# Solar figure-and-mill kit

## Who and why
Children from eight years, their parents and schools want to see sunlight turn into motion. We offer a small solar model to build: a wooden humanoid figure at work at a grinding mill. It grinds nothing. It stands on a window sill.

## Volume and cost
- 20,000 kits a year
- Ex-works cost below €7, bag included
- New tooling below €15,000 in all

## What it must do
- Run on sunlight alone, from a 3 V, 0.6 W supply
- Start by itself in half of full sun, with the sun in front and 30 to 60° above the horizon
- Make 30 to 60 strokes a minute in full sun
- Swing the figure's trunk through at least 60°, so that it reads across a room

## Limits
- Within 190 mm long, 135 mm deep and 160 mm high, motion included
- No loose piece longer than 160 mm, for the retail bag
- Below 250 g built

## Children's hands
- 10 N sideways at a shoulder
- 10 N down on the hands
- 20 N sideways where the figure's push meets the mill
- EN 71-1 and EN 62115; moving parts must not hurt a finger

## Building and use
- Built by a child with common hand tools, without liquid glue or soldering
- Worn or broken pieces can be reached and changed
- Indoors, dry, up to 50 °C behind glass

## Our shop
We cut and pack flat wooden kits. A change of sheet thickness stops the line, so each kit keeps to one. We have packers, but nobody to assemble or solder.

## Design

**What half a sun leaves to work with**

The supply gives 3 V and 0.6 W, so 200 mA in full sun. Half a sun gives 100 mA if the panel faces it squarely. I estimate that brushes, gears and figure need 70 mA to break away, which leaves little to lose to a poor angle.

A flat panel sees a 30° sun at sin 30°, and gets 50 mA. An upright one gets the same 50 mA from a 60° sun. Neither starts. At 45° the error is at most 15°, and the panel gives 100 × cos 15° = 97 mA. So the 70 x 60 mm panel lies on a 45° slope toward the viewer.

That sets the base. The panel and the 4 mm above it drop 64 × sin 45° = 45 mm, so the deck's underside stands at 49 mm and its top at 52.

**Who pushes whom**

The obvious layout drives the figure and lets it turn the mill. It stalls where rod and crank line up. A 25 g stone at 39 rpm stores only 0.03 mJ, while 1 mN m of friction takes 0.17 mJ over 10°.

So the motor turns the stone, and a crank pin on the stone works the figure through a rod. The gear motor hides under the deck in its own closed case, which also keeps the gears from fingers.

**A trunk that swings far enough**

The crank radius is 12.5 mm, the hip-to-shoulder link 20.5 and the arm 29. The trunk then swings from 34° forward to 44° back, 77° in all. An 8 mm crank would give about 46°, which is too little. Hip and wrist stay 17 to 40 mm apart. The links would lock only at 8.5 or 49.5 mm.

The hands ride above the stone, so the rod climbs 14°. A level rod would put them 6 mm below the hips. Square connectors could lean that far only with 7.2 × tan 14° = 1.8 mm of play in their bores, and the hands would flop. I mould the slope into the connectors and keep the pins upright. With 0.25 mm of play the hands sag about 2 mm.

**Motor and gears**

I buy a complete gear motor with leads and plug already on it, since the shop cannot solder. The winding is a low-current one: 10 Ω and 6.6 mN m/A. At 48 mA it makes about 3600 rpm on 3 V, and the 92:1 gears bring that to 39 rpm.

The figure needs an estimated 1 mN m at the stone, against 7 rated. Stalled in full sun, the motor gives (200 − 45) mA × 6.6 × 92 × 0.55, or about 50 mN m. That is 4 N along the crank pin's circle, though the rod pushes harder near the ends of its stroke. The panel limits the current, so there is no fuse.

**A stone built from sheet**

Stone and ring together fill 57 cm³. Cast in a mineral mix at 2.3 g/cm³ they would weigh 131 g, against about 40 g in plywood, and take the kit from 190 g to about 280 g. So both are stacks of 3 mm plywood discs.

The stone is 35 mm across and has ten layers. The lowest grips the flats of the motor's shaft and the next its round sides. Two cap discs rest on the shaft's end through a 0.5 mm washer, and a centre screw draws them down. Two plywood keys tie these four into a hub and line up the five discs above. Four screws hold the top disc and the stack.

The shaft is acetal. Left alone, 20 N at the crank pin would bend it at its flats with 20 × 34.7 / 10.2 = 68 MPa, about its yield. The washer therefore holds the stone only 0.5 mm above the deck. After 0.5 / 17.5, or 1.6°, the rim lands on the deck and takes load off the shaft.

The price is a gap that depends on the sheet: 9.5 mm less three thicknesses. At 2.9 mm it is 0.8, and the rim lands only after 2.6°. At 3.1 mm it is 0.2, and above about 3.16 the stone binds. The sheet must be bought at 2.9 to 3.1.

**Wood that holds without glue**

All wood is laser-cut from one 3 mm plywood. It needs no tool, which the tooling money decides: a moulded base would want a large mould of its own. Press slots are 0.2 mm shorter and 0.1 mm narrower than their tabs, so the pieces press together. Deck, floor, rear wall, end walls and panel carrier make the box.

The ring has six layers, 60 mm outside and 40 inside, which leaves 2.5 mm round the stone. Its lowest layer is notched over the motor bolts' heads. Ring and motor use the same M3 x 25 bolts, with wave washers that keep them tight as wood and plastic settle.

**Pins, rod and head**

The pins are cold-headed from C10C, nickel plated, and knurled where they grip. Each steps from 3 mm to 2.4. The step stops the collar and leaves 0.4 mm of end play, so a child cannot clamp a joint tight. One moulded polyethylene collar serves all six pins, and one acetal connector serves both ends of the rod. The head is moulded foam, because the drive has to lift it.

The hands hang on the rod, as nothing in the figure stops them. With 10 N on them:
- the crank pin sees 10 × 60.6 / 2.65 = 229 MPa; soft C10C yields at about 200 and drawn at about 300, so the pin must be ordered with drawn strength
- the rod sees 10 × 52.4 / 1.36 = 385 MPa, hence drawn C45
- the connector's socket sees 10 × 57.7 / 18 = 32 MPa at its root, close to the yield of polypropylene

At 50 °C behind glass polypropylene yields well below 30 MPa, so a socket of it would give. The connector is therefore moulded in acetal, which still bears over 40 MPa at that heat. It is stiffer, so a child's press of rod into socket has to be tried.

**Leads, assembly and service**

Two leads run from the motor's tags, under a cable tie, to a keyed plug at the panel. They are 150 mm long, to reach out through the carrier's window while the deck is off.

1. Join floor, walls and panel carrier.
2. Build the hub. Tie the leads to the motor, bolt it under the deck, fit the hub and its screw, then stack the stone. Its rim is still free to hold.
3. Bolt on the ring.
4. Plug in the panel and fix it with foam tape.
5. Press the deck onto the walls.
6. Build the figure, lower its connector over the crank pin, press in its feet and fit the last collar.

Holes in the floor reach the plug and all four bolts. The stone's upper discs come off without disturbing the hub.

**Check against the brief**

- Supply of 3 V, 0.6 W: met, as the one panel is rated at that and there is no battery.
- Start in half sun: to be tested behind window glass, which takes some of the light; 97 mA without it, against an estimated 70.
- 30 to 60 strokes a minute: to be tested; 39 calculated.
- Trunk swing of 60°: met, 77°.
- Size in motion: met, at about 170 x 119 x 141 mm of the 190 x 135 x 160 allowed. The head passes the deck's end by 26 mm when it leans back.
- Longest piece: met, 144 mm of 160.
- Mass: met, at an estimated 190 g against 250.
- 10 N at a shoulder: to be tested. It bends the legs across their 3 mm sheet, where they are weakest.
- 10 N on the hands: to be tested, at 50 °C. The acetal socket sees 32 MPa and bears over 40 there, but the shaft relies on the rim here too: alone it would see up to 10 × 73 / 10.2 = 72 MPa.
- 20 N at the mill: to be tested. The pin sees only 24 MPa, but the shaft relies on the rim's gap. What the shaft bears before the rim lands has to be worked out first, for 2.9 mm sheet and 50 °C.
- EN 71-1 and EN 62115: to be tested. The gears are enclosed, but the rod's push on a trapped finger has to be measured.
- Building by a child: to be tested, above all the press fits at both ends of the sheet's tolerance. It needs a screwdriver, a small spanner and scissors for the cable tie's tail, and no liquid glue or soldering.
- Access for repair: to be tested. Plug, bolts and upper discs are within reach, but a new motor means pulling the deck off its press tabs.
- 50 °C behind glass: to be tested, as the plastic grips relax with heat.
- One sheet thickness, and no assembly or soldering in the shop: met, as all wood is 3 mm and motor and panel come with plug and socket.
- Cost and tooling: not costed. Before release, the whole kit must be priced against €7, and the moulds for head, collar and connector and the pins' heading tools against €15,000. Untooled plywood, the bought gear motor and the shared collar and connector serve both limits.

design.py (build123d, millimetres) builds the pieces and their assembly, and ends with product, the parts list, where each made piece names the folder of its shop programs. Its other words: bodies: what moves as one, the first standing still; joins: how the copies of a body hold; joints: a tree, each at 0 in the pose drawn; loops: pins that close a linkage; couples: gears, screws, belts and cables; cables: drawn only; order: each copy with the way it comes from, and how far; show: about six seconds of the product at work; in_place: wound, tied or threaded where it sits; yearly: how many are made in a year; spec: the ratings, loads, sizes and flows of such a product; drives: what moves each axis; tools: tool points with their payload. Part 1 of 2:

FILE: design.py
"""Solar push-mill automaton: a plywood kit. A gear motor turns the millstone, and its crank works the figure."""
from math import acos, asin, atan2, ceil, cos, degrees, floor, hypot, pi, radians, sin, tan

from build123d import *


# Sheet and fits
T = 3  # bought at 2.9 to 3.1
GRIP = 0.2  # a slot's length or the hub's hole is this much under its tab or shaft: twice the laser's scatter
SHEET_GRIP = 0.1  # and a slot's width this much under the sheet
PIN_GRIP = 0.05  # of plywood on a pin, which is knurled there; a thumb presses it home
PLASTIC_GRIP = 0.05  # of a collar or socket on the wire, which is knurled there
PLAY = 0.25  # of a pivot in its hole
END_PLAY = 0.4  # under a collar that is pushed home against its pin's step
TAB = 12
TAB_LEAD = 0.4  # lead-in at a tab's corners

# Base; the mill's axis is at x = y = 0
DECK_L, DECK_W = 144, 72
DECK_MID = 31
DECK_Z = 52  # height of the base
OVERHANG = 5
INNER_L = DECK_L - 2 * (OVERHANG + T)
WALL_H = DECK_Z - T
END_WALL_X = (INNER_L + T) / 2
REAR_WALL_Y = DECK_W / 2 - OVERHANG - T / 2
REAR_TOP_TAB_X = (INNER_L - TAB) / 2
REAR_END_TABS_Z = (16, 38)
FLOOR_Z, FLOOR_FRONT = 3, -73
FLOOR_END_TABS_Y, FLOOR_REAR_TAB_X = (-52, 8), 32
HAND_HOLE, HAND_HOLE_Y, TOOL_HOLE = (50, 32, 8), -48, 10  # in the floor, under the plug and under each bolt
SLOPE = 45
SLOPE_TOP_Y = -35.5
CARRIER_H, CARRIER_GAP = 65, 0.4  # its top edge stays clear of the deck
CARRIER_TABS = (22, 48)  # down the slope
WINDOW = (20, 12)  # for the plug

PANEL_W = 70
PANEL_H = 60
PANEL_DROP = 4
PANEL_T, PANEL_EDGE_R = 2.6, 1
CELL_T = 0.2
CELLS, CELL_PITCH, CELL_GAP, CELL_MARGIN = 6, 10.8, 0.8, 2.5
# JST PH, 2 poles
PLUG_PITCH, PLUG_BOX, PLUG_WALL, PLUG_DEPTH, PLUG_GRIP_H, PLUG_KEY_W, PLUG_PIN = 2, (5.9, 4.5, 6), 0.5, 4.5, 2, 1.2, (0.5, 0.5, 3.5)
PLUG_LEAD = 0.3
TAPE, TAPE_Y = (60, 12, 0.5), 18
# The leads are 150 long, to reach out through the window while the deck is off; their slack then lies in a loop on the floor
LEAD_D, LEAD_LOOP, LEAD_LOOP_R, LEAD_RISER = 1.2, (50, -20, 7), 18, (28, -30)
TIE_X, TIE_W, TIE_T, TIE_HEAD, TIE_LEAD_Y = 13, 2.5, 1, (4.4, 3.4, 4.4), 3.9  # cable tie round the motor's can

# Mill
RING_D, RING_BORE, RING_LAYERS = 60, 40, 6
RING_BOLT_CIRCLE, RING_BOLT_ANGLES = 50, (-25, 205)
M3_HOLE = 3.4
WASHER_D, WASHER_BORE, WASHER_T = 7, 3.2, 0.5  # DIN 137 M3: keeps each bolt tight as wood and plastic settle
HEAD_NOTCH = 6.2  # room for a motor bolt's head
STONE_D = 35
STONE_LAYERS = 10
STONE_SCREW_CIRCLE = 22
STONE_SCREW_D, STONE_SCREW_HEAD = 2.3, (4.6, 1.3)
STONE_SCREW_L, CENTRE_SCREW_L = 25, 14
SEAT_LAYERS, HUB_LAYERS = 2, 4  # the drive disc and the sleeve disc sit on the shaft; with two cap discs they make the hub
# ISO 7092 M2.5, between the shaft's end and the cap discs. It holds the stone its own thickness above the deck, so that the rim
# of a stone that is pushed or leant on meets the deck after 2 degrees and takes the load off the shaft
SHIM_D, SHIM_BORE, SHIM_T = 5, 2.7, 0.5
KEY_R, KEY_W, KEY_L, KEY_TAB, KEY_TAB_L = 10, 8, 14, 6, 11  # two keys hold the hub together, and centre and clock the discs on it
KEY_PLAY = 0.2
SCREW_HOLE, SCREW_PILOT, HEAD_ROOM = 2.5, 1.6, 5.4
CRANK_R = 12.5
CRANK_ANGLE = 101

# Pins, collars and rod
WIRE_D, WIRE_CHAMFER = 2.4, 0.3  # the rod, and the pins' ends
PIN_D = 3  # a pin's shank, which steps down to its end where the collar stops
PIN_L, HAND_PIN_L, PIN_HEAD_D, PIN_HEAD_H, PIN_HEAD_R = 13.5, 14.5, 4.6, 0.9, 0.3
CRANK_LEG = 3 * T  # below the crank pin's boss, which fills the top disc
COLLAR_D, COLLAR_H, COLLAR_R = 5.8, 2.8, 0.3
DRAFT, BORE_LEAD = 1, 0.3
BARREL_D, BARREL_FOOT, BARREL_TOP = 6, 3, 4.2
SOCKET_D, SOCKET_L, SOCKET_BLEND = 5.8, 8.5, 0.4
SOCKET_BORE, SOCKET_DEPTH = WIRE_D - PLASTIC_GRIP, 5.8
SOCKET_DRAFT, SHUT_OFF = 0.6, 3  # draft of the socket's outside, and where the pivot's core pins meet
ROD_SPAN = 62.5  # between the pivots
# The rod's climb is moulded into the connectors, and the pins stand upright. A square connector, loose enough to lean so far,
# would let the hands fall and drag its socket over the stone's screws
ROD_RISE = 14
ROD_SEAT = SOCKET_L - SOCKET_DEPTH
ROD_L = ROD_SPAN - 2 * ROD_SEAT

# Figure
HIP_X, HIP_H = 87.5, 33.5
TORSO_LINK, ARM_LINK = 20.5, 29
TORSO_INNER = 17
LIMB_Y = TORSO_INNER / 2 + T + END_PLAY / 2
TORSO_D, TORSO_SEAT, TORSO_SEAT_R, TORSO_STEP = 18.5, 3, 6.5, 26.5
TORSO_TOP, TORSO_TOP_D = 32, 7
SPINE_TAB, SPINE_TAB_Z = 9, 10.5
PIN_NOTCH_W, PIN_NOTCH_DEPTH = 5.2, 1.2
NECK_W = 4
NECK_L, FOAM_GRIP = 14, 0.6  # inside the head
HEAD_D, HEAD_Z = 23, 44
SEAM_W, SEAM_H = 0.3, 0.1  # the mould's seam, over the crown from face to nape
FOOT_TAB, FOOT_TAB_X = 10, -0.6
# from toe to heel: x behind the hip, height, corner radius
LEG_OUTLINE = [(-7, 0, 0), (-7, 2.9, 1.8), (-0.3, 4.3, 3.6), (-5.1, 22, 30), (-5.1, 37.1, 4.7), (4.8, 37.1, 4.7), (4.8, 11, 40), (5.9, 3, 12), (5.7, 0, 0)]
SHOULDER_R, HAND_R = 3.5, 4
# three points on each edge's arc, from the shoulder toward the hand
ARM_TOP = [(-1.8, 3), (-13.5, -0.4), (-27, 3.4)]
ARM_BOTTOM = [(1.7, -3), (-10.5, -5.7), (-22.5, -4.1)]
BAR_W, TENON_W, TENON_L = 9, 3.2, 7  # with both arms splayed on their play and the bar against one, 2 or more of the other tenon stays in its wrist
WRIST_HOLE = hypot(TENON_W, T) + PLAY

# Bought TT gear motor: origin on the output shaft at the face that lies against the deck, +x toward the can
MOTOR_TURN = 15  # clears the ring bolt's head
CASE_NOSE, CASE_BACK, CASE_W, CASE_H, CASE_R, CASE_WALL = 11.2, 26, 22.4, 18.8, 4, 1.2
SEAT_L = 11
SHAFT_D, SHAFT_FLATS, SHAFT_PROUD, FLAT_L, SHAFT_BORE, SHAFT_HOLE = 5.4, 3.7, 9, 7, 1.7, 7
MOUNT_X, MOUNT_Y, MOUNT_D = 20.6, 8.8, 3.1
BOSS_D, BOSS_H, BOSS_HOLE = 4, 1.7, 4.3
LUG, LUG_HOLE = (5, 5, 2.6), 2.8
CASE_SCREW_D, CASE_SCREW_L, CASE_SCREW_X, CASE_SCREW_Y, CASE_SCREW_SINK = 1.7, 10, 23.2, 5.8, 4
HOOK, HOOK_X, STRAP_W, STRAP_T = (2.5, 4, 0.6), 32, 9, 0.5
CAN_D, CAN_FLATS, CAN_L, CAN_WALL, CAP_L = 20, 15, 20, 0.6, 5
NOSE_D, NOSE_L, TAIL_D, TAIL_L = 6, 1.6, 10, 2
SPINDLE_D, SPINDLE_PROUD, COMMUTATOR_D, ARMATURE_D = 2, 9.5, 4, 12.8
TAG_X, TAG_Y, TAG_OUT, TAG_W, TAG_T = 22.5, 6, 11, 2, 0.3
MAGNET_X, MAGNET_L, MAGNET_H, AIR_GAP = 3, 13, 11, 0.3
POLES, ARMATURE_X, ARMATURE_L, POLE_SLOT = 3, 5, 9, (7, 1.6)
WINDING_X, WINDING_L, WINDING_R, WINDING, COMMUTATOR_L = 1, 17, 3, (3.6, 4.4, 1), 5.8
BRUSH_L, TAG_KNEE, CAP_BACK, SPINDLE_TAIL = 4, 4.5, 1, 1
CASE_SCREW_HOLE, CASE_SCREW_POCKET, CASE_SCREW_PILOT, PILOT_DEPTH = 1.8, 3.4, 1.3, 7
RUN = 0.08
MODULE, PRESSURE_ANGLE, BACKLASH, SHIFT = 0.5, 20, 0.06, 0.35
Z_MOTOR, Z_CROWN, Z_PINION, Z_WHEEL, Z_IDLER, Z_THIRD = 8, 28, 9, 36, 17, 28
GEAR_PIN_X = MODULE * (Z_PINION + Z_WHEEL) / 2
GEAR_PIN_SEAT = 0.7
AXIS_Z = -CASE_H / 2
CASE_FLOOR = CASE_WALL - CASE_H
CROWN_Z = (-13.6, -12.3, -8.2)  # underside, top of the wheel, top of its pinion
IDLER_Z = (-10.6, -8.6, -4.3)
THIRD_Z = (-6.5, -4.7, -1.3)
OUTPUT_Z = (-4.2, -2.2, -1.3)
TIE_LEAD_Z = -(CAN_FLATS / 2 + CASE_WALL + STRAP_T + LEAD_D / 2)
RATIO = Z_CROWN / Z_MOTOR * (Z_WHEEL / Z_PINION) ** 2 * Z_THIRD / Z_IDLER

# Heights and pose that follow from the sizes
SHAFT_TOP = WALL_H + SHAFT_PROUD
STONE_Z = SHAFT_TOP + SHIM_T - SEAT_LAYERS * T
STONE_TOP = STONE_Z + STONE_LAYERS * T
RING_TOP = DECK_Z + RING_LAYERS * T
HIP_Z = DECK_Z + HIP_H
ROD_RUN = ROD_SPAN * cos(radians(ROD_RISE))
ROD_Z = STONE_TOP + END_PLAY / 2 + BARREL_FOOT
WRIST_Z = ROD_Z + ROD_SPAN * sin(radians(ROD_RISE)) - BARREL_TOP - END_PLAY / 2 - T / 2
# each pin's step, where its collar begins
COLLAR_ON_PIVOT = 2 * T + END_PLAY
COLLAR_ON_UPRIGHT = T + BARREL_FOOT + BARREL_TOP + END_PLAY  # on hand pin and crank pin alike, only one sheet lies between seat and step
CRANK_PIN_L = COLLAR_ON_UPRIGHT + COLLAR_H


def polar(r, angle):
    return r * cos(radians(angle)), r * sin(radians(angle))


def pose(crank):
    """The linkage at a crank angle: the rod's heading, the hands' x, the torso's forward lean and the arms' droop."""
    x, y = polar(CRANK_R, crank)
    heading = -asin(y / ROD_RUN)
    hand = x + ROD_RUN * cos(heading)
    ahead, up = HIP_X - hand, WRIST_Z - HIP_Z
    reach = hypot(ahead, up)
    lean = atan2(ahead, up) - acos((TORSO_LINK**2 + reach**2 - ARM_LINK**2) / (2 * TORSO_LINK * reach))
    droop = asin((TORSO_LINK * cos(lean) - up) / ARM_LINK)
    return degrees(heading), hand, degrees(lean), degrees(droop)


CRANK_X, CRANK_Y = polar(CRANK_R, CRANK_ANGLE)
ROD_HEADING, HAND_X, LEAN, DROOP = pose(CRANK_ANGLE)
SHOULDER_X, SHOULDER_Z = HIP_X - TORSO_LINK * sin(radians(LEAN)), HIP_Z + TORSO_LINK * cos(radians(LEAN))
RING_BOLTS = [polar(RING_BOLT_CIRCLE / 2, angle) for angle in RING_BOLT_ANGLES]
MOUNTS = [(MOUNT_X, MOUNT_Y), (MOUNT_X, -MOUNT_Y)]
MOTOR_BOLTS = [polar(hypot(x, y), MOTOR_TURN + degrees(atan2(y, x))) for x, y in MOUNTS]
CASE_SCREWS = [(CASE_SCREW_X, CASE_SCREW_Y), (CASE_SCREW_X, -CASE_SCREW_Y)]
STONE_SCREWS = [polar(STONE_SCREW_CIRCLE / 2, 45 + 90 * k) for k in range(4)]
KEYS = [(0, side * KEY_R) for side in (-1, 1)]
ON_BASE = (Align.CENTER, Align.CENTER, Align.MIN)
UNDER_TOP = (Align.CENTER, Align.CENTER, Align.MAX)


# ---------------------------------------------------------------- shared sketches

def tab(width=TAB, length=T):
    """A tab that stands on the origin and points along +y."""
    with BuildSketch() as sketch:
        Rectangle(width, length, align=(Align.CENTER, Align.MIN))
        chamfer(sketch.vertices().group_by(Axis.Y)[-1], TAB_LEAD)
    return sketch.sketch


def slot(width=TAB):
    """The press slot for a tab, long along x."""
    with BuildSketch() as sketch:
        Rectangle(width - GRIP, T - SHEET_GRIP)
    return sketch.sketch


def double_flat(diameter, flats):
    with BuildSketch() as sketch:
        Circle(diameter / 2)
        Rectangle(diameter + 1, flats, mode=Mode.INTERSECT)
    return sketch.sketch


# ---------------------------------------------------------------- base

def make_deck():
    with BuildPart() as deck:
        with BuildSketch():
            with Locations((DECK_MID, 0)):
                Rectangle(DECK_L, DECK_W)
            with Locations((DECK_MID - END_WALL_X, 0), (DECK_MID + END_WALL_X, 0)):
                add(slot(), rotation=90, mode=Mode.SUBTRACT)
            with Locations((DECK_MID - REAR_TOP_TAB_X, REAR_WALL_Y), (DECK_MID + REAR_TOP_TAB_X, REAR_WALL_Y)):
                add(slot(), mode=Mode.SUBTRACT)
            with Locations(*[(HIP_X + FOOT_TAB_X, side * (LIMB_Y + T / 2)) for side in (-1, 1)]):
                add(slot(FOOT_TAB), mode=Mode.SUBTRACT)
            with Locations(*RING_BOLTS):
                Circle(M3_HOLE / 2, mode=Mode.SUBTRACT)
            # shaft, locating boss and bolts of the TT gear motor
            Circle(SHAFT_HOLE / 2, mode=Mode.SUBTRACT)
            with Locations(polar(GEAR_PIN_X, MOTOR_TURN)):
                Circle(BOSS_HOLE / 2, mode=Mode.SUBTRACT)
            with Locations(*MOTOR_BOLTS):
                Circle(M3_HOLE / 2, mode=Mode.SUBTRACT)
        extrude(amount=T)
    return deck.part


def under_carrier(down):
    """The y and z of the carrier's underside, so far down the slope."""
    s, c = sin(radians(SLOPE)), cos(radians(SLOPE))
    return SLOPE_TOP_Y + T * s - down * c, WALL_H - T * c - down * s


def make_end_wall():
    toe, ridge = under_carrier(CARRIER_H - T), under_carrier(-T / tan(radians(SLOPE)))
    with BuildPart() as wall:
        with BuildSketch():
            Polygon((toe[0], 0), (DECK_W / 2, 0), (DECK_W / 2, WALL_H), ridge, toe, align=None)
            with Locations((0, WALL_H)):
                add(tab())
            with Locations(*[under_carrier(down) for down in CARRIER_TABS]):
                add(tab(), rotation=SLOPE)
            with Locations(*[(REAR_WALL_Y, z) for z in REAR_END_TABS_Z]):
                add(slot(), rotation=90, mode=Mode.SUBTRACT)
            with Locations(*[(y, FLOOR_Z + T / 2) for y in FLOOR_END_TABS_Y]):
                add(slot(), mode=Mode.SUBTRACT)
        extrude(amount=T)
    return wall.part


def make_rear_wall():
    with BuildPart() as wall:
        with BuildSketch():
            Rectangle(INNER_L, WALL_H, align=(Align.CENTER, Align.MIN))
            with Locations((-REAR_TOP_TAB_X, WALL_H), (REAR_TOP_TAB_X, WALL_H)):
                add(tab())
            for side in (-1, 1):
                with Locations(*[(side * INNER_L / 2, z) for z in REAR_END_TABS_Z]):
                    add(tab(), rotation=-90 * side)
                with Locations((side * FLOOR_REAR_TAB_X, FLOOR_Z + T / 2)):
                    add(slot(), mode=Mode.SUBTRACT)
        extrude(amount=T)
    return wall.part


def make_floor():
    rear = REAR_WALL_Y - T / 2
    with BuildPart() as plate:
        with BuildSketch():
            with Locations((0, FLOOR_FRONT)):
                Rectangle(INNER_L, rear - FLOOR_FRONT, align=(Align.CENTER, Align.MIN))
            for side in (-1, 1):
                with Locations(*[(side * INNER_L / 2, y) for y in FLOOR_END_TABS_Y]):
                    add(tab(), rotation=-90 * side)
                with Locations((side * FLOOR_REAR_TAB_X, rear)):
                    add(tab())
            with Locations((0, HAND_HOLE_Y)):
                RectangleRounded(*HAND_HOLE, mode=Mode.SUBTRACT)
            with Locations(*[(x - DECK_MID, y) for x, y in (*RING_BOLTS, *MOTOR_BOLTS)]):
                Circle(TOOL_HOLE / 2, mode=Mode.SUBTRACT)
        extrude(amount=T)
    return plate.part


def make_panel_carrier():
    with BuildPart() as carrier:
        with BuildSketch():
            with Locations((0, -CARRIER_GAP)):
                Rectangle(DECK_L, CARRIER_H - CARRIER_GAP, align=(Align.CENTER, Align.MAX))
            with Locations(*[(side * END_WALL_X, -down) for side in (-1, 1) for down in CARRIER_TABS]):
                add(slot(), rotation=90, mode=Mode.SUBTRACT)
            with Locations((0, -PANEL_DROP - PANEL_H / 2)):
                SlotOverall(*WINDOW, mode=Mode.SUBTRACT)
        extrude(amount=T)
    return carrier.part


# ---------------------------------------------------------------- mill

def ring_outline():
    with BuildSketch() as sketch:
        Circle(RING_D / 2)
        Circle(RING_BORE / 2, mode=Mode.SUBTRACT)
        with Locations(*RING_BOLTS):
            Circle(M3_HOLE / 2, mode=Mode.SUBTRACT)
    return sketch.sketch


def make_ring_layer():
    with BuildPart() as ring:
        extrude(ring_outline(), amount=T)
    return ring.part


def make_foot_ring():
    with BuildPart() as ring:
        with BuildSketch():
            add(ring_outline())
            for x, y in MOTOR_BOLTS:
                SlotCenterPoint((0.75 * x, 0.75 * y), (x, y), HEAD_NOTCH, mode=Mode.SUBTRACT)
        extrude(amount=T)
    return ring.part


def disc_outline(screw_hole):
    with BuildSketch() as sketch:
        Circle(STONE_D / 2)
        with Locations(*STONE_SCREWS):
            Circle(screw_hole / 2, mode=Mode.SUBTRACT)
    return sketch.sketch


def make_drive_disc():
    with BuildPart() as disc:
        with BuildSketch():
            Circle(STONE_D / 2)
            with Locations(*KEYS):
                add(slot(KEY_TAB), rotation=90, mode=Mode.SUBTRACT)
            add(double_flat(SHAFT_D - GRIP, SHAFT_FLATS - GRIP), mode=Mode.SUBTRACT)  # TT motor shaft, 5.4 x 3.7
        extrude(amount=T)
    return disc.part


def make_sleeve_disc():
    with BuildPart() as disc:
        with BuildSketch():
            add(disc_outline(SCREW_HOLE))
            with Locations(*KEYS):
                add(slot(KEY_TAB), rotation=90, mode=Mode.SUBTRACT)
            Circle((SHAFT_D - GRIP) / 2, mode=Mode.SUBTRACT)  # grips the shaft's round sides, and holds the shim captive
        extrude(amount=T)
    return disc.part


def make_cap_disc():
    with BuildPart() as disc:
        with BuildSketch():
            add(disc_outline(SCREW_PILOT))
            with Locations(*KEYS):
                Rectangle(T + KEY_PLAY, KEY_TAB + KEY_PLAY, mode=Mode.SUBTRACT)
            Circle(SCREW_HOLE / 2, mode=Mode.SUBTRACT)
        extrude(amount=T)
    return disc.part


def make_stone_key():  # its shoulders bear on the cap discs, and its tab is pressed into the two discs under them
    with BuildPart() as key:
        with BuildSketch():
            add(tab(KEY_W, KEY_L))
            add(tab(KEY_TAB, KEY_TAB_L), rotation=180)
        extrude(amount=T)
    return key.part


def make_stone_disc():
    with BuildPart() as disc:
        with BuildSketch():
            add(disc_outline(SCREW_HOLE))
            Circle(HEAD_ROOM / 2, mode=Mode.SUBTRACT)  # for the centre screw's head
            with Locations(*KEYS):
                Rectangle(T + KEY_PLAY, KEY_W + KEY_PLAY, mode=Mode.SUBTRACT)
            with Locations((CRANK_R, 0), (-CRANK_R, 0)):  # steadies the crank pin's leg, whichever way round the disc lies
                Circle((PIN_D + PLAY) / 2, mode=Mode.SUBTRACT)
        extrude(amount=T)
    return disc.part


def make_top_disc():
    with BuildPart() as disc:
        with BuildSketch():
            add(disc_outline(SCREW_HOLE))
            with Locations((CRANK_R, 0)):  # for the crank pin's boss
                Circle((PIN_HEAD_D - PIN_GRIP) / 2, mode=Mode.SUBTRACT)
        extrude(amount=T)
    return disc.part


# ---------------------------------------------------------------- figure

def make_leg():
    with BuildPart() as leg:
        with BuildSketch() as sketch:
            Polygon(*[(x, y) for x, y, _ in reversed(LEG_OUTLINE)], align=None)
            for x, y, radius in LEG_OUTLINE:
                if radius:
                    fillet(sketch.vertices().sort_by_distance((x, y, 0))[0], radius)
            with Locations((FOOT_TAB_X, 0)):
                add(tab(FOOT_TAB), rotation=180)
            with Locations((0, HIP_H)):
                Circle((PIN_D + PLAY) / 2, mode=Mode.SUBTRACT)
        extrude(amount=T)
    return leg.part


def make_torso_side():
    with BuildPart() as side:
        with BuildSketch() as sketch:
            with Locations((0, -TORSO_SEAT)):
                Rectangle(TORSO_D, TORSO_SEAT + TORSO_STEP, align=(Align.CENTER, Align.MIN))
            fillet(sketch.vertices().group_by(Axis.Y)[0], TORSO_SEAT_R)
            Rectangle(TORSO_TOP_D, TORSO_TOP, align=(Align.CENTER, Align.MIN))
            with Locations((0, SPINE_TAB_Z)):
                add(slot(SPINE_TAB), rotation=90, mode=Mode.SUBTRACT)
            with Locations((0, 0), (0, TORSO_LINK)):
                Circle((PIN_D - PIN_GRIP) / 2, mode=Mode.SUBTRACT)
        extrude(amount=T)
    return side.part


def make_spine_plate():
    edge = TORSO_INNER / 2
    with BuildPart() as spine:
        with BuildSketch():
            with Locations((0, -TORSO_SEAT)):
                Rectangle(TORSO_INNER, TORSO_SEAT + TORSO_TOP, align=(Align.CENTER, Align.MIN))
            with Locations((0, TORSO_TOP)):
                add(tab(NECK_W, NECK_L))
            for side in (-1, 1):
                with Locations((side * edge, SPINE_TAB_Z)):
                    add(tab(SPINE_TAB), rotation=-90 * side)
                # room for the heads of the shoulder and hip pins
                with Locations((side * edge, TORSO_LINK)):
                    Rectangle(2 * PIN_NOTCH_DEPTH, PIN_NOTCH_W, mode=Mode.SUBTRACT)
                with Locations((side * edge, PIN_NOTCH_W / 2)):
                    Rectangle(2 * PIN_NOTCH_DEPTH, PIN_NOTCH_W + TORSO_SEAT, align=(Align.CENTER, Align.MAX), mode=Mode.SUBTRACT)
            with Locations((0, TORSO_LINK)):  # half lap for the chest plate
                Rectangle(edge, T - SHEET_GRIP, align=(Align.MIN, Align.CENTER), mode=Mode.SUBTRACT)
        extrude(amount=T)
    return spine.part


def make_chest_plate():
    with BuildPart() as chest:
        with BuildSketch():
            Rectangle(TORSO_D, TORSO_INNER)
            with Locations((0, -TORSO_INNER / 2), (0, TORSO_INNER / 2)):
                Rectangle(PIN_NOTCH_W, 2 * PIN_NOTCH_DEPTH, mode=Mode.SUBTRACT)
            Rectangle(T - SHEET_GRIP, TORSO_INNER / 2, align=(Align.CENTER, Align.MAX), mode=Mode.SUBTRACT)
        extrude(amount=T)
    return chest.part


def make_arm():
    with BuildPart() as arm:
        with BuildSketch():
            with BuildLine():
                top = ThreePointArc(*ARM_TOP)
                bottom = ThreePointArc(*ARM_BOTTOM)
                wrist = TangentArc(bottom @ 1, (-ARM_LINK, -HAND_R), tangent=bottom % 1)
                ThreePointArc(wrist @ 1, (-ARM_LINK - HAND_R, 0), top @ 1)
                ThreePointArc(top @ 0, polar(SHOULDER_R, 30), bottom @ 0)
            make_face()
            Circle((PIN_D + PLAY) / 2, mode=Mode.SUBTRACT)
            with Locations((-ARM_LINK, 0)):
                Circle(WRIST_HOLE / 2, mode=Mode.SUBTRACT)
        extrude(amount=T, dir=(0, 0, 1))
    return arm.part


def make_hand_bar():
    shoulder = LIMB_Y - PLAY / 2
    with BuildPart() as bar:
        with BuildSketch():
            Rectangle(BAR_W, 2 * shoulder)
            for side in (-1, 1):
                with Locations((0, side * shoulder)):
                    add(tab(TENON_W, TENON_L), rotation=90 - 90 * side)
            Circle((PIN_D - PIN_GRIP) / 2, mode=Mode.SUBTRACT)
        extrude(amount=T)
    return bar.part


def head_ball():
    with BuildPart() as ball:
        with BuildSketch():
            Circle(HEAD_D / 2)
            Rectangle(HEAD_D + 2 * SEAM_H, SEAM_W)
            split(bisect_by=Plane.YZ)
        revolve(axis=Axis.Y)
    return ball.part


def make_head():
    with BuildPart() as head:
        add(head_ball())
        with BuildSketch(Plane.XY.offset(TORSO_TOP + NECK_L - HEAD_Z)):  # socket for the neck
            Rectangle(T - FOAM_GRIP, NECK_W - FOAM_GRIP)
        extrude(amount=-HEAD_D, taper=-DRAFT / 2, mode=Mode.SUBTRACT)
    return head.part


# ---------------------------------------------------------------- pins, collars and rod

def stepped_shank(step, length):
    """The shank that a limb or connector runs on, the cone that the collar's lead-in seats on, and the end that it grips."""
    with BuildPart() as shank:
        Cylinder(PIN_D / 2, step, align=ON_BASE)
        with Locations((0, 0, step)):
            Cone(PIN_D / 2, WIRE_D / 2, BORE_LEAD, align=ON_BASE)
            Cylinder(WIRE_D / 2, length - step, align=ON_BASE)
        chamfer(shank.edges().group_by(Axis.Z)[-1], WIRE_CHAMFER)
    return shank.part


def headed_pin(step, length):
    with BuildPart() as pin:
        Cylinder(PIN_HEAD_D / 2, PIN_HEAD_H, align=UNDER_TOP)
        fillet(pin.edges().group_by(Axis.Z)[0], PIN_HEAD_R)
        add(stepped_shank(step, length))
    return pin.part


def make_pivot_pin():  # knurled under its head and under its collar
    return headed_pin(COLLAR_ON_PIVOT, PIN_L)


def make_hand_pin():  # knurled under its head and under its collar
    return headed_pin(COLLAR_ON_UPRIGHT, HAND_PIN_L)


def make_crank_pin():  # its boss stands on the highest stone disc; knurled there and under its collar
    with BuildPart() as pin:
        Cylinder(PIN_HEAD_D / 2, T, align=ON_BASE)
        chamfer(pin.edges().group_by(Axis.Z)[-1], WIRE_CHAMFER)
        Cylinder(PIN_D / 2, CRANK_LEG, align=UNDER_TOP)
        chamfer(pin.edges().group_by(Axis.Z)[0], WIRE_CHAMFER)
        add(stepped_shank(COLLAR_ON_UPRIGHT, CRANK_PIN_L))
    return pin.part


def make_rod():  # knurled inside the sockets
    with BuildPart() as rod:
        Cylinder(WIRE_D / 2, ROD_L, align=ON_BASE)
        chamfer(rod.edges().filter_by(GeomType.CIRCLE), WIRE_CHAMFER)
    return rod.part


def make_collar():
    with BuildPart() as collar:
        Cone(COLLAR_D / 2, COLLAR_D / 2 - COLLAR_H * tan(radians(DRAFT)), COLLAR_H, align=ON_BASE)
        fillet(collar.edges().group_by(Axis.Z)[-1], COLLAR_R)
        Cylinder((WIRE_D - PLASTIC_GRIP) / 2, COLLAR_H, align=ON_BASE, mode=Mode.SUBTRACT)
        chamfer(collar.edges().group_by(Axis.Z)[0].sort_by(SortBy.RADIUS)[0], BORE_LEAD)
    return collar.part


SOCKET_WAY = (cos(radians(ROD_RISE)), 0, sin(radians(ROD_RISE)))
SOCKET_PLANE = Plane(origin=(0, 0, 0), x_dir=(0, 1, 0), z_dir=SOCKET_WAY)


def connector_body():
    with BuildPart() as body:
        with Locations((0, 0, -BARREL_FOOT)):
            Cylinder(BARREL_D / 2, BARREL_FOOT + BARREL_TOP, align=ON_BASE)
        with Locations(SOCKET_PLANE):
            Cone(SOCKET_D / 2, SOCKET_D / 2 - SOCKET_L * tan(radians(SOCKET_DRAFT)), SOCKET_L, align=ON_BASE)
        fillet(body.edges().filter_by(GeomType.BSPLINE), SOCKET_BLEND)
        fillet(body.faces().sort_by(Axis.X)[-1].edges(), COLLAR_R)
    return body.part


def make_connector():
    bore, slant = (PIN_D + PLAY) / 2, tan(radians(ROD_RISE + SHUT_OFF))
    with BuildPart() as connector:
        add(connector_body())
        for end in (Plane.XY.offset(BARREL_TOP), Plane.YX.offset(BARREL_FOOT)):
            with Locations(end):
                CounterSinkHole(bore, bore + BORE_LEAD, BARREL_TOP, 90)
        for z in (BARREL_TOP, -BARREL_FOOT):  # flats in the bore's sides, so that the two core pins draw out square to the socket
            with BuildSketch(Plane.XZ):
                Polygon((0, 0), (0, z), (-slant * z, z), align=None)
            extrude(amount=bore, both=True, mode=Mode.SUBTRACT)
        with Locations(SOCKET_PLANE.offset(SOCKET_L)):
            CounterSinkHole(SOCKET_BORE / 2, SOCKET_BORE / 2 + BORE_LEAD, SOCKET_DEPTH, 90)
        fillet(connector.faces().filter_by(SOCKET_PLANE).sort_by(Axis.X)[0].edges(), WIRE_CHAMFER)
    return connector.part


# ---------------------------------------------------------------- bought: screws and nuts

def cross_recess(head_d):
    with BuildSketch() as sketch:
        Rectangle(0.52 * head_d, 0.12 * head_d)
        Rectangle(0.12 * head_d, 0.52 * head_d)
    return sketch.sketch


def pan_screw(d, length, head_d, head_h, tip_d, tip_l):
    with BuildPart() as screw:
        with BuildSketch(Plane.XZ):
            with BuildLine():
                Polyline((0.28 * head_d, head_h), (0, head_h), (0, -length), (tip_d / 2, -length), (d / 2, tip_l - length), (d / 2, 0), (head_d / 2, 0), (head_d / 2, 0.45 * head_h))
                RadiusArc((head_d / 2, 0.45 * head_h), (0.28 * head_d, head_h), -0.45 * head_d)
            make_face()
        revolve(axis=Axis.Z)
        extrude(Plane.XY.offset(head_h) * cross_recess(head_d), amount=-0.55 * head_h, mode=Mode.SUBTRACT)
    return screw.part


def tapping_screw(d, length):
    return pan_screw(d, length, 1.9 * d, 0.83 * d, 0.2 * d, 0.8 * d)


def hex_nut(d, flats, height):
    with BuildPart() as nut:
        with BuildSketch():
            RegularPolygon(flats / 2, 6, major_radius=False)
        extrude(amount=height)
        with BuildSketch(Plane.XZ):
            Polygon((d / 2, 0), (flats / 2, 0), (0.6 * flats, 0.06 * flats), (0.6 * flats, height - 0.06 * flats), (flats / 2, height), (d / 2, height), align=None)
        revolve(axis=Axis.Z, mode=Mode.INTERSECT)
    return nut.part


def make_bolt():
    return pan_screw(3, 25, 5.6, 2.4, 2.3, 0.35)


def make_nut():
    return hex_nut(3, 5.5, 2.4)


def make_wave_washer():  # pressed flat by its bolt
    with BuildPart() as washer:
        Cylinder(WASHER_D / 2, WASHER_T, align=ON_BASE)
        Hole(WASHER_BORE / 2)
    return washer.part


def make_shim():
    with BuildPart() as shim:
        Cylinder(SHIM_D / 2, SHIM_T, align=ON_BASE)
        Hole(SHIM_BORE / 2)
    return shim.part


def make_stone_screw():
    return pan_screw(STONE_SCREW_D, STONE_SCREW_L, *STONE_SCREW_HEAD, 0.2 * STONE_SCREW_D, 0.8 * STONE_SCREW_D)


def make_centre_screw():
    return tapping_screw(STONE_SCREW_D, CENTRE_SCREW_L)


# ---------------------------------------------------------------- bought: solar panel and tape

CELL_SPOTS = [((k - (CELLS - 1) / 2) * CELL_PITCH, 0, PANEL_T - CELL_T) for k in range(CELLS)]
CELL_SIZE = (CELL_PITCH - CELL_GAP, PANEL_H - 2 * CELL_MARGIN, CELL_T)


def make_panel_board():
    with BuildPart() as board:
        Box(PANEL_W, PANEL_H, PANEL_T, align=ON_BASE)
        fillet(board.edges().group_by(Axis.Z)[-1], PANEL_EDGE_R)
        with Locations(*CELL_SPOTS):
            Box(*CELL_SIZE, align=ON_BASE, mode=Mode.SUBTRACT)
    return board.part


def make_solar_cell():
    with BuildPart() as cell:
        Box(*CELL_SIZE, align=ON_BASE)
    return cell.part


def plug_nose(tight=0):
    """What the plug puts into the socket: a keyed block with a contact hole for each pin."""
    length, width, height = PLUG_BOX
    with BuildPart() as nose:
        with BuildSketch(Plane.XY.offset(-height)):
            Rectangle(length - 2 * PLUG_WALL + tight, width - 2 * PLUG_WALL + tight)
            Rectangle(PLUG_KEY_W, width / 2, align=(Align.CENTER, Align.MIN))
        extrude(amount=PLUG_DEPTH)
        with Locations(*[(side * PLUG_PITCH / 2, 0, PLUG_DEPTH - height) for side in (-1, 1)]):
            Box(*PLUG_PIN, align=UNDER_TOP, mode=Mode.SUBTRACT)
    return nose.part


def make_panel_socket():
    with BuildPart() as socket:
        Box(*PLUG_BOX, align=UNDER_TOP)
        add(plug_nose(), mode=Mode.SUBTRACT)
    return socket.part


def make_lead_plug():
    with BuildPart() as plug:
        add(plug_nose(PLASTIC_GRIP))
        chamfer(plug.faces().sort_by(Axis.Z)[-1].outer_wire().edges(), PLUG_LEAD)
        with Locations((0, 0, -PLUG_BOX[2])):
            Box(*PLUG_BOX[:2], PLUG_GRIP_H, align=UNDER_TOP)
    return plug.part


def make_panel_tape():
    with BuildPart() as tape:
        Box(*TAPE, align=UNDER_TOP)
    return tape.part


# ---------------------------------------------------------------- bought: the TT gear motor, part by part

CAN_PLANE = Plane.YZ  # the can's parts lie along +x from its front face
SEAT_PLANE = Plane(origin=(CASE_BACK, 0, AXIS_Z), x_dir=(0, 1, 0), z_dir=(1, 0, 0))


def spur(teeth, shift=0, phase=0):
    """An involute gear with a tooth at the angle phase."""
    pitch, alpha = MODULE * teeth / 2, radians(PRESSURE_ANGLE)
    base, tip, root = pitch * cos(alpha), pitch + MODULE * (1 + shift), pitch - MODULE * (1.25 - shift)
    thick = MODULE * (pi / 2 + 2 * shift * tan(alpha)) - BACKLASH

    def flank(r, side):
        roll = acos(base / max(r, base))
        return polar(r, side * degrees(thick / (2 * pitch) + tan(alpha) - alpha - tan(roll) + roll))

    low = max(base, root)
    with BuildSketch() as tooth:
        with BuildLine():
            for side in (-1, 1):
                ThreePointArc(flank(low, side), flank((low + tip) / 2, side), flank(tip, side))
            Line(flank(tip, -1), flank(tip, 1))
            Polyline(flank(low, 1), (0, 0), flank(low, -1))
        make_face()
    with BuildSketch() as gear:
        Circle(root)
        with PolarLocations(0, teeth, phase):
            add(tooth.sketch)
    return gear.sketch


def gearbox_half(upper):
    room_front, room_w = CASE_NOSE - CASE_WALL, CASE_W - 2 * CASE_WALL
    with BuildPart() as case:
        with BuildSketch() as outline:
            with Locations((-CASE_NOSE, 0)):
                Rectangle(CASE_NOSE + CASE_BACK, CASE_W, align=(Align.MIN, Align.CENTER))
            fillet(outline.vertices().group_by(Axis.X)[0], CASE_R)
        extrude(amount=-CASE_H)
        with BuildSketch(SEAT_PLANE):  # seat of the can
            add(double_flat(CAN_D + 2 * CASE_WALL - RUN, CAN_FLATS + 2 * CASE_WALL))
            add(double_flat(CAN_D, CAN_FLATS), mode=Mode.SUBTRACT)
        extrude(amount=SEAT_L)
        with Locations((HOOK_X, 0, AXIS_Z + (1 if upper else -1) * (CAN_FLATS / 2 + CASE_WALL))):
            Box(*HOOK, align=ON_BASE if upper else UNDER_TOP)
        with BuildSketch(Plane.XY.offset(-CASE_WALL)):  # room for the gears and the motor's pinion
            with Locations((-room_front, 0)):
                RectangleRounded(room_front + MOUNT_X - MOUNT_D, room_w, CASE_R - CASE_WALL, align=(Align.MIN, Align.CENTER))
            with Locations((GEAR_PIN_X, 0)):
                Circle(MODULE * Z_CROWN / 2 + CASE_WALL)
            Rectangle(CASE_BACK - CASE_WALL, NOSE_D + 1, align=(Align.MIN, Align.CENTER))
        extrude(amount=2 * CASE_WALL - CASE_H, mode=Mode.SUBTRACT)
        with BuildSketch(SEAT_PLANE):
            Circle(NOSE_D / 2)
        extrude(amount=-CASE_WALL, mode=Mode.SUBTRACT)
        with BuildSketch():
            Circle((SHAFT_D + RUN) / 2)
            with Locations(*MOUNTS):
                Circle(MOUNT_D / 2)
        extrude(amount=-CASE_H, mode=Mode.SUBTRACT)
        with Locations((GEAR_PIN_X, 0, AXIS_Z)):
            Cylinder(SPINDLE_D / 2, CASE_H - 2 * (CASE_WALL - GEAR_PIN_SEAT), mode=Mode.SUBTRACT)
        split(bisect_by=Plane.XY.offset(AXIS_Z), keep=Keep.TOP if upper else Keep.BOTTOM)
    return case.part


def make_gearbox_lid():
    with BuildPart() as lid:
        add(gearbox_half(True))
        with Locations((GEAR_PIN_X, 0)):
            Cylinder(BOSS_D / 2, BOSS_H, align=ON_BASE)
        with Locations(*CASE_SCREWS):
            CounterBoreHole(CASE_SCREW_HOLE / 2, CASE_SCREW_POCKET / 2, CASE_SCREW_SINK, CASE_H)
    return lid.part


def make_gearbox_case():
    with BuildPart() as case:
        add(gearbox_half(False))
        with BuildSketch(Plane.XY.offset(AXIS_Z)):
            with Locations((-CASE_NOSE - LUG[0] / 2, 0)):
                Rectangle(*LUG[:2])
                Circle(LUG_HOLE / 2, mode=Mode.SUBTRACT)
        extrude(amount=-LUG[2])
        with Locations(*[(x, y, AXIS_Z) for x, y in CASE_SCREWS]):
            Hole(CASE_SCREW_PILOT / 2, PILOT_DEPTH)
    return case.part


def make_case_screw():
    return tapping_screw(CASE_SCREW_D, CASE_SCREW_L)


def make_gear_pin():
    with BuildPart() as pin:
        Cylinder(SPINDLE_D / 2, CASE_H - 2 * (CASE_WALL - GEAR_PIN_SEAT))
    return pin.part


def compound_gear(heights, wheel, pinion, hub_d, hub_z, bore):
    under, middle, top = heights
    with BuildPart() as gear:
        extrude(Plane.XY.offset(under) * wheel, amount=middle - under, dir=(0, 0, 1))
        extrude(Plane.XY.offset(middle) * pinion, amount=top - middle, dir=(0, 0, 1))
        with Locations((0, 0, hub_z)):
            Cylinder(hub_d / 2, under - hub_z, align=ON_BASE)
        Hole((bore + RUN) / 2, CASE_H)
    return gear.part


def make_crown_gear():
    pitch, root = MODULE * Z_CROWN / 2, CROWN_Z[1]
    with BuildSketch() as disc:
        Circle(pitch + 1.6 * MODULE)
    with BuildPart() as tooth:
        with BuildSketch(Plane.YZ.offset(pitch - MODULE / 2)):
            with Locations((0, root)):
                Trapezoid(2.1 * MODULE, 2.3 * MODULE, 90 - PRESSURE_ANGLE, align=(Align.CENTER, Align.MIN))
        extrude(amount=2 * MODULE)
    with BuildPart() as crown:
        add(compound_gear(CROWN_Z, disc.sketch, spur(Z_PINION, SHIFT), BOSS_D, CASE_FLOOR + RUN, SPINDLE_D))
        with PolarLocations(0, Z_CROWN, 180 / Z_CROWN):
            add(tooth.part)
    return crown.part


def make_idler_gear():
    return compound_gear(IDLER_Z, spur(Z_WHEEL, -SHIFT), spur(Z_IDLER, 0, 180 / Z_IDLER), SHAFT_D + CASE_WALL, CASE_FLOOR + RUN, SHAFT_D)


def make_third_gear():
    return compound_gear(THIRD_Z, spur(Z_THIRD), spur(Z_PINION, SHIFT), BOSS_D, CROWN_Z[2] + RUN, SPINDLE_D)


def make_output_gear():
    under, middle, top = OUTPUT_Z
    with BuildPart() as output:
        with Locations((0, 0, AXIS_Z)):
            Cylinder(SHAFT_D / 2, CASE_H + 2 * (SHAFT_PROUD - FLAT_L))
        extrude(Plane.XY.offset(AXIS_Z) * double_flat(SHAFT_D, SHAFT_FLATS), amount=CASE_H / 2 + SHAFT_PROUD, both=True)
        chamfer(output.edges().group_by(Axis.Z)[-1], BORE_LEAD)
        extrude(Plane.XY.offset(under) * spur(Z_WHEEL, -SHIFT, MOTOR_TURN - CRANK_ANGLE), amount=middle - under, dir=(0, 0, 1))
        with Locations((0, 0, middle)):
            Cylinder(SHAFT_HOLE / 2, top - middle, align=ON_BASE)
        with Locations((0, 0, SHAFT_PROUD), (0, 0, -CASE_H)):
            Cylinder(SHAFT_BORE / 2, SHAFT_PROUD, align=UNDER_TOP, mode=Mode.SUBTRACT)
    return output.part


def make_motor_pinion():
    with BuildPart() as pinion:
        with BuildSketch(CAN_PLANE.offset(-SPINDLE_PROUD)):
            add(spur(Z_MOTOR, SHIFT))
            Circle(SPINDLE_D / 2, mode=Mode.SUBTRACT)
        extrude(amount=SPINDLE_PROUD / 2, dir=(1, 0, 0))
    return pinion.part


def make_motor_can():
    with BuildPart() as can:
        extrude(CAN_PLANE * double_flat(CAN_D, CAN_FLATS), amount=CAN_L)
        extrude(CAN_PLANE.offset(CAN_WALL) * double_flat(CAN_D - 2 * CAN_WALL, CAN_FLATS - 2 * CAN_WALL), amount=CAN_L, mode=Mode.SUBTRACT)
        with BuildSketch(CAN_PLANE):
            Circle(NOSE_D / 2)
        extrude(amount=-NOSE_L)
        with Locations(CAN_PLANE):
            Cylinder((SPINDLE_D + RUN) / 2, CAN_L, mode=Mode.SUBTRACT)
    return can.part


def make_motor_magnet():
    with BuildPart() as magnet:
        with BuildSketch(CAN_PLANE.offset(MAGNET_X)):
            Circle(CAN_D / 2 - CAN_WALL)
            Circle(ARMATURE_D / 2 + AIR_GAP, mode=Mode.SUBTRACT)
            Rectangle(CAN_D, MAGNET_H, align=(Align.MIN, Align.CENTER), mode=Mode.INTERSECT)
        extrude(amount=MAGNET_L)
    return magnet.part


def make_motor_rotor():
    with BuildPart() as rotor:
        with BuildSketch(CAN_PLANE.offset(-SPINDLE_PROUD)):
            Circle(SPINDLE_D / 2)
        extrude(amount=SPINDLE_PROUD + CAN_L + CAP_L + TAIL_L + SPINDLE_TAIL)
        with BuildSketch(CAN_PLANE.offset(ARMATURE_X)):
            Circle(ARMATURE_D / 2)
            with PolarLocations(ARMATURE_D / 2, POLES, 180 / POLES):
                Rectangle(*POLE_SLOT, mode=Mode.SUBTRACT)
        extrude(amount=ARMATURE_L)
        with BuildSketch(CAN_PLANE.offset(WINDING_X)):
            Circle(COMMUTATOR_D / 2)
            with PolarLocations(WINDING_R, POLES):
                RectangleRounded(*WINDING)
        extrude(amount=WINDING_L)
        with BuildSketch(CAN_PLANE.offset(WINDING_X + WINDING_L)):
            Circle(COMMUTATOR_D / 2)
        extrude(amount=COMMUTATOR_L)
    return rotor.part


def make_motor_terminal():
    """A brush with its solder tag."""
    inner = COMMUTATOR_D / 2 + RUN / 2
    strip = [(inner, BRUSH_L / 2), (inner, -BRUSH_L / 2), (TAG_Y, -TAG_KNEE), (TAG_Y, -TAG_OUT)]
    with BuildPart() as brush:
        with BuildSketch(CAN_PLANE):
            Polygon(*strip, *[(y + TAG_T, z) for y, z in reversed(strip)], align=None)
        extrude(amount=TAG_W / 2, both=True)
    return brush.part


TERMINAL_PLACES = [Location((TAG_X, 0, 0), (0, 0, turn)) for turn in (0, 180)]


def make_brush_cap():
    brush = make_motor_terminal()
    with BuildPart() as cap:
        extrude(CAN_PLANE.offset(CAN_L) * double_flat(CAN_D, CAN_FLATS), amount=CAP_L)
        extrude(CAN_PLANE.offset(CAN_L) * double_flat(CAN_D - 2 * CASE_WALL, CAN_FLATS - 2 * CASE_WALL), amount=CAP_L - CAP_BACK, mode=Mode.SUBTRACT)
        with BuildSketch(CAN_PLANE.offset(CAN_L + CAP_L)):
            Circle(TAIL_D / 2)
        extrude(amount=TAIL_L)
        with Locations(CAN_PLANE.offset(CAN_L + CAP_L)):
            Cylinder((SPINDLE_D + RUN) / 2, CAN_L, mode=Mode.SUBTRACT)
        with Locations(*TERMINAL_PLACES):
            add(brush, mode=Mode.SUBTRACT)
    return cap.part


def make_motor_strap():
    hook, back, half = HOOK_X - CASE_BACK, CAN_L + CAP_L + TAIL_L, CAN_FLATS / 2 + CASE_WALL
    with BuildPart() as strap:
        with BuildSketch(Plane.XZ) as side:
            with Locations((hook - HOOK[0], 0)):
                Rectangle(back - hook + HOOK[0] + STRAP_T, 2 * (half + STRAP_T), align=(Align.MIN, Align.CENTER))
                fillet(side.vertices().group_by(Axis.X)[-1], STRAP_T)
                Rectangle(back - hook + HOOK[0], 2 * half, align=(Align.MIN, Align.CENTER), mode=Mode.SUBTRACT)
        extrude(amount=STRAP_W / 2, both=True)
        with Locations((hook, 0, 0)):
            Box(*HOOK[:2], CASE_H, mode=Mode.SUBTRACT)
        with Locations(CAN_PLANE.offset(back)):
            Cylinder(SPINDLE_D, TAIL_L, mode=Mode.SUBTRACT)
    return strap.part


# ---------------------------------------------------------------- bought: cable tie

def tie_loop(grow):
    """Round the can, and out over the strap and the two leads that lie on it."""
    shoulder, foot = polar(CAN_D / 2 + grow, -30), (STRAP_W / 2 + LEAD_D / 2 + grow / 2, TIE_LEAD_Z - LEAD_D / 2 - grow)
    with BuildSketch() as loop:
        add(double_flat(CAN_D + 2 * grow, CAN_FLATS + 2 * grow))
        Polygon(foot, shoulder, (-shoulder[0], shoulder[1]), (-foot[0], foot[1]), align=None)
    return loop.sketch


def make_cable_tie():
    with BuildPart() as tie:
        extrude(CAN_PLANE * tie_loop(TIE_T), amount=TIE_W / 2, both=True)
        with Locations((TIE_W / 2, -CAN_D / 2, 0)):
            Box(*TIE_HEAD, align=(Align.CENTER, Align.MAX, Align.CENTER))
        extrude(CAN_PLANE * tie_loop(0), amount=TIE_W, both=True, mode=Mode.SUBTRACT)
    return tie.part

# ---------------------------------------------------------------- where things stand

ON_SLOPE = Location((DECK_MID, SLOPE_TOP_Y, WALL_H), (SLOPE, 0, 0))
AT_PANEL = ON_SLOPE * Location((0, -PANEL_DROP - PANEL_H / 2, TAPE[2]))
AT_MOTOR = Location((0, 0, WALL_H), (0, 0, MOTOR_TURN))
AT_GEAR_PIN = AT_MOTOR * Location((GEAR_PIN_X, 0, 0))
AT_CAN = AT_MOTOR * Location((CASE_BACK, 0, AXIS_Z))
AT_STONE = Location((0, 0, STONE_Z), (0, 0, CRANK_ANGLE))
AT_CRANK = Location((CRANK_X, CRANK_Y, STONE_TOP - T))
AT_ROD = Location((CRANK_X, CRANK_Y, ROD_Z), (0, 0, ROD_HEADING))
ALONG_ROD = AT_ROD * Rotation(0, -ROD_RISE, 0)
AT_HAND = Location((HAND_X, 0, WRIST_Z - T / 2))
AT_TORSO = Location((HIP_X, 0, HIP_Z), (0, -LEAN, 0))
FACING_SIDE, FACING_END = Rotation(90, 0, 0), Plane.YZ.location
# left hip, right hip, left shoulder, right shoulder: each points outward
TORSO_PINS = [AT_TORSO * Location((0, side * TORSO_INNER / 2, z), (-90 * side, 0, 0)) for z in (0, TORSO_LINK) for side in (-1, 1)]

if __name__ == "__main__":
    end_wall, ring_layer, stone_disc, leg, torso_side, arm = make_end_wall(), make_ring_layer(), make_stone_disc(), make_leg(), make_torso_side(), make_arm()
    pin, collar, connector = make_pivot_pin(), make_collar(), make_connector()
    bolt, nut, washer, stone_screw, key, cap_disc = make_bolt(), make_nut(), make_wave_washer(), make_stone_screw(), make_stone_key(), make_cap_disc()
    cell, tape = make_solar_cell(), make_panel_tape()
    case_screw, magnet, terminal = make_case_screw(), make_motor_magnet(), make_motor_terminal()
    assembly = Compound(children=[
        Location((0, 0, WALL_H)) * make_deck(),  # Deck-1
        *[Location((DECK_MID + side * END_WALL_X - T / 2, 0, 0)) * FACING_END * end_wall for side in (-1, 1)],  # End wall
        Location((DECK_MID, REAR_WALL_Y + T / 2, 0)) * FACING_SIDE * make_rear_wall(),  # Rear wall-1
        Location((DECK_MID, 0, FLOOR_Z)) * make_floor(),  # Floor-1
        ON_SLOPE * Location((0, 0, -T)) * make_panel_carrier(),  # Panel carrier-1
        *[AT_PANEL * Location((0, side * TAPE_Y, 0)) * tape for side in (-1, 1)],  # Panel tape
        AT_PANEL * make_panel_board(),  # Panel board-1
        *[AT_PANEL * Location(spot) * cell for spot in CELL_SPOTS],  # Solar cell
        AT_PANEL * make_panel_socket(),  # Panel socket-1
        AT_PANEL * make_lead_plug(),  # Lead plug-1
        AT_MOTOR * make_gearbox_case(),  # Gearbox case-1
        AT_MOTOR * make_gearbox_lid(),  # Gearbox lid-1
        *[AT_MOTOR * Location((x, y, -CASE_SCREW_SINK)) * case_screw for x, y in CASE_SCREWS],  # Case screw
        AT_GEAR_PIN * Location((0, 0, AXIS_Z)) * make_gear_pin(),  # Gear pin-1
        AT_GEAR_PIN * make_crown_gear(),  # Crown gear-1
        AT_MOTOR * make_idler_gear(),  # Idler gear-1
        AT_GEAR_PIN * make_third_gear(),  # Third gear-1
        Location((0, 0, WALL_H), (0, 0, CRANK_ANGLE)) * make_output_gear(),  # Output gear-1
        AT_CAN * make_motor_can(),  # Motor can-1
        *[AT_CAN * Rotation(turn, 0, 0) * magnet for turn in (0, 180)],  # Motor magnet
        AT_CAN * make_motor_rotor(),  # Motor rotor-1
        AT_CAN * make_motor_pinion(),  # Motor pinion-1
        AT_CAN * make_brush_cap(),  # Brush cap-1
        *[AT_CAN * place * terminal for place in TERMINAL_PLACES],  # Motor terminal
        AT_CAN * make_motor_strap(),  # Motor strap-1
        AT_CAN * Location((TIE_X, 0, 0)) * make_cable_tie(),  # Cable tie-1
        *[Location((x, y, DECK_Z)) * bolt for x, y in MOTOR_BOLTS],  # Motor bolt
        *[AT_MOTOR * Location((x, y, -CASE_H - WASHER_T)) * washer for x, y in MOUNTS],  # Wave washer
        *[AT_MOTOR * Location((x, y, -CASE_H - WASHER_T), (180, 0, 0)) * nut for x, y in MOUNTS],  # Motor nut
        Location((0, 0, DECK_Z)) * make_foot_ring(),  # Foot ring-1
        *[Location((0, 0, DECK_Z + k * T)) * ring_layer for k in range(1, RING_LAYERS)],  # Ring layer
        *[Location((x, y, WALL_H - WASHER_T)) * washer for x, y in RING_BOLTS],  # Wave washer
        *[Location((x, y, WALL_H - WASHER_T), (180, 0, 0)) * bolt for x, y in RING_BOLTS],  # Ring bolt
        *[Location((x, y, RING_TOP), (0, 0, 30)) * nut for x, y in RING_BOLTS],  # Ring nut
        AT_STONE * make_drive_disc(),  # Drive disc-1
        AT_STONE * Location((0, 0, T)) * make_sleeve_disc(),  # Sleeve disc-1
        Location((0, 0, SHAFT_TOP)) * make_shim(),  # Shim-1
        *[AT_STONE * Location((0, 0, k * T)) * cap_disc for k in range(SEAT_LAYERS, HUB_LAYERS)],  # Cap disc
        *[AT_STONE * Location((x - T / 2, y, HUB_LAYERS * T)) * FACING_END * key for x, y in KEYS],  # Stone key
        AT_STONE * Location((0, 0, HUB_LAYERS * T)) * make_centre_screw(),  # Centre screw-1
        *[AT_STONE * Location((0, 0, k * T)) * stone_disc for k in range(HUB_LAYERS, STONE_LAYERS - 1)],  # Stone disc
        AT_STONE * Location((0, 0, (STONE_LAYERS - 1) * T)) * make_top_disc(),  # Top disc-1
        *[AT_STONE * Location((x, y, STONE_LAYERS * T)) * stone_screw for x, y in STONE_SCREWS],  # Stone screw
        *[Location((HIP_X, y, DECK_Z)) * FACING_SIDE * leg for y in (-LIMB_Y, LIMB_Y + T)],  # Leg
        *[AT_TORSO * Location((0, y, 0)) * FACING_SIDE * torso_side for y in (-TORSO_INNER / 2, TORSO_INNER / 2 + T)],  # Torso side
        AT_TORSO * Location((-T / 2, 0, 0)) * FACING_END * make_spine_plate(),  # Spine plate-1
        AT_TORSO * Location((0, 0, TORSO_LINK - T / 2)) * make_chest_plate(),  # Chest plate-1
        AT_TORSO * Location((0, 0, HEAD_Z)) * make_head(),  # Head-1
        *[Location((SHOULDER_X, y, SHOULDER_Z), (0, -DROOP, 0)) * FACING_SIDE * arm for y in (-LIMB_Y, LIMB_Y + T)],  # Arm
        AT_HAND * make_hand_bar(),  # Hand bar-1
        *[place * pin for place in TORSO_PINS],  # Pivot pin
        AT_CRANK * make_crank_pin(),  # Crank pin-1
        AT_HAND * make_hand_pin(),  # Hand pin-1
        *[place * Location((0, 0, COLLAR_ON_PIVOT)) * collar for place in TORSO_PINS],  # Collar
        AT_CRANK * Location((0, 0, COLLAR_ON_UPRIGHT)) * collar,  # Collar-5
        AT_HAND * Location((0, 0, COLLAR_ON_UPRIGHT)) * collar,  # Hand collar-1
        AT_ROD * connector,  # Connector-1
        ALONG_ROD * Location((ROD_SPAN, 0, 0), (0, 180 + ROD_RISE, 0)) * connector,  # Connector-2
        ALONG_ROD * Location((ROD_SEAT, 0, 0), (0, 90, 0)) * make_rod(),  # Rod-1
    ])


def copies(name, count):
    return [f"{name}-{k + 1}" for k in range(count)]


def point(place, x=0, y=0, z=0):
    return list((place * Location((x, y, z))).position)


def way(place, x, y, z):
    return list(Vector(point(place, x, y, z)) - place.position)


def own_thread(d, length):
    """The thread of a screw that cuts its own way."""
    return [{"male": True, "d": d, "pitch": round(-0.45 * d, 1), "from": [0, 0, 0], "to": [0, 0, -length]}]


def swing(angle):
    angles = [angle(*pose(crank)) - angle(*pose(CRANK_ANGLE)) for crank in range(360)]
    return [floor(min(angles)), ceil(max(angles))]


X, Y, Z = [1, 0, 0], [0, 1, 0], [0, 0, 1]
WEST, NEAR, BELOW = [-1, 0, 0], [0, -1, 0], [0, 0, -1]
OFF_SLOPE, INTO_SLOPE = way(ON_SLOPE, 0, 0, 1), way(ON_SLOPE, 0, 0, -1)
UP_ROD, DOWN_ROD = way(ALONG_ROD, 1, 0, 0), way(ALONG_ROD, -1, 0, 0)
GEAR_MOTOR = "TT gear motor 3 V 0.15 W, size 130 can with low-current solar winding and metal brushes, 92:1 gearbox"
PANEL = "epoxy solar panel 3 V 0.6 W, 70 x 60, with JST PH socket"
PLYWOOD_PIECES = ["Deck", "End wall", "Rear wall", "Floor", "Panel carrier", "Foot ring", "Ring layer", "Drive disc", "Sleeve disc", "Cap disc", "Stone key",
                  "Stone disc", "Top disc", "Leg", "Torso side", "Spine plate", "Chest plate", "Arm", "Hand bar"]
SEAT_DISCS = ["Drive disc-1", "Sleeve disc-1"]
CAP_DISCS, STONE_DISCS = copies("Cap disc", HUB_LAYERS - SEAT_LAYERS), copies("Stone disc", STONE_LAYERS - HUB_LAYERS - 1)
PINS = [*copies("Pivot pin", 4), "Crank pin-1", "Hand pin-1"]
HIP_RANGE = swing(lambda heading, hand, lean, droop: -lean)
HIP_TRAVEL = floor(pose(180)[2] - pose(0)[2])
GEAR_MOTOR_PARTS = {  # material, finish, grams, copies
    "Gearbox case": ("ABS", "#f2c200 plastic", 3.8, 1), "Gearbox lid": ("ABS", "#f2c200 plastic", 3.7, 1),
    "Case screw": ("mild steel S235", "zinc steel", 0.2, 2), "Gear pin": ("steel C45", "steel", 0.4, 1),
    "Crown gear": ("acetal (POM)", "white plastic", 0.5, 1), "Idler gear": ("acetal (POM)", "white plastic", 0.9, 1),
    "Third gear": ("acetal (POM)", "white plastic", 0.5, 1), "Output gear": ("acetal (POM)", "white plastic", 1.6, 1),
    "Motor can": ("steel DC01", "zinc steel", 6, 1), "Motor magnet": ("ferrite", "dark grey paint", 2.1, 2),
    "Motor rotor": ("copper", "copper", 6, 1), "Motor pinion": ("acetal (POM)", "white plastic", 0.1, 1),
    "Brush cap": ("PA6", "white plastic", 0.7, 1), "Motor terminal": ("phosphor bronze", "copper", 0.06, 2),
    "Motor strap": ("PVC", "clear", 0.3, 1),
}

product = {
    "name": "Solar push-mill automaton",
    "yearly": 20000,
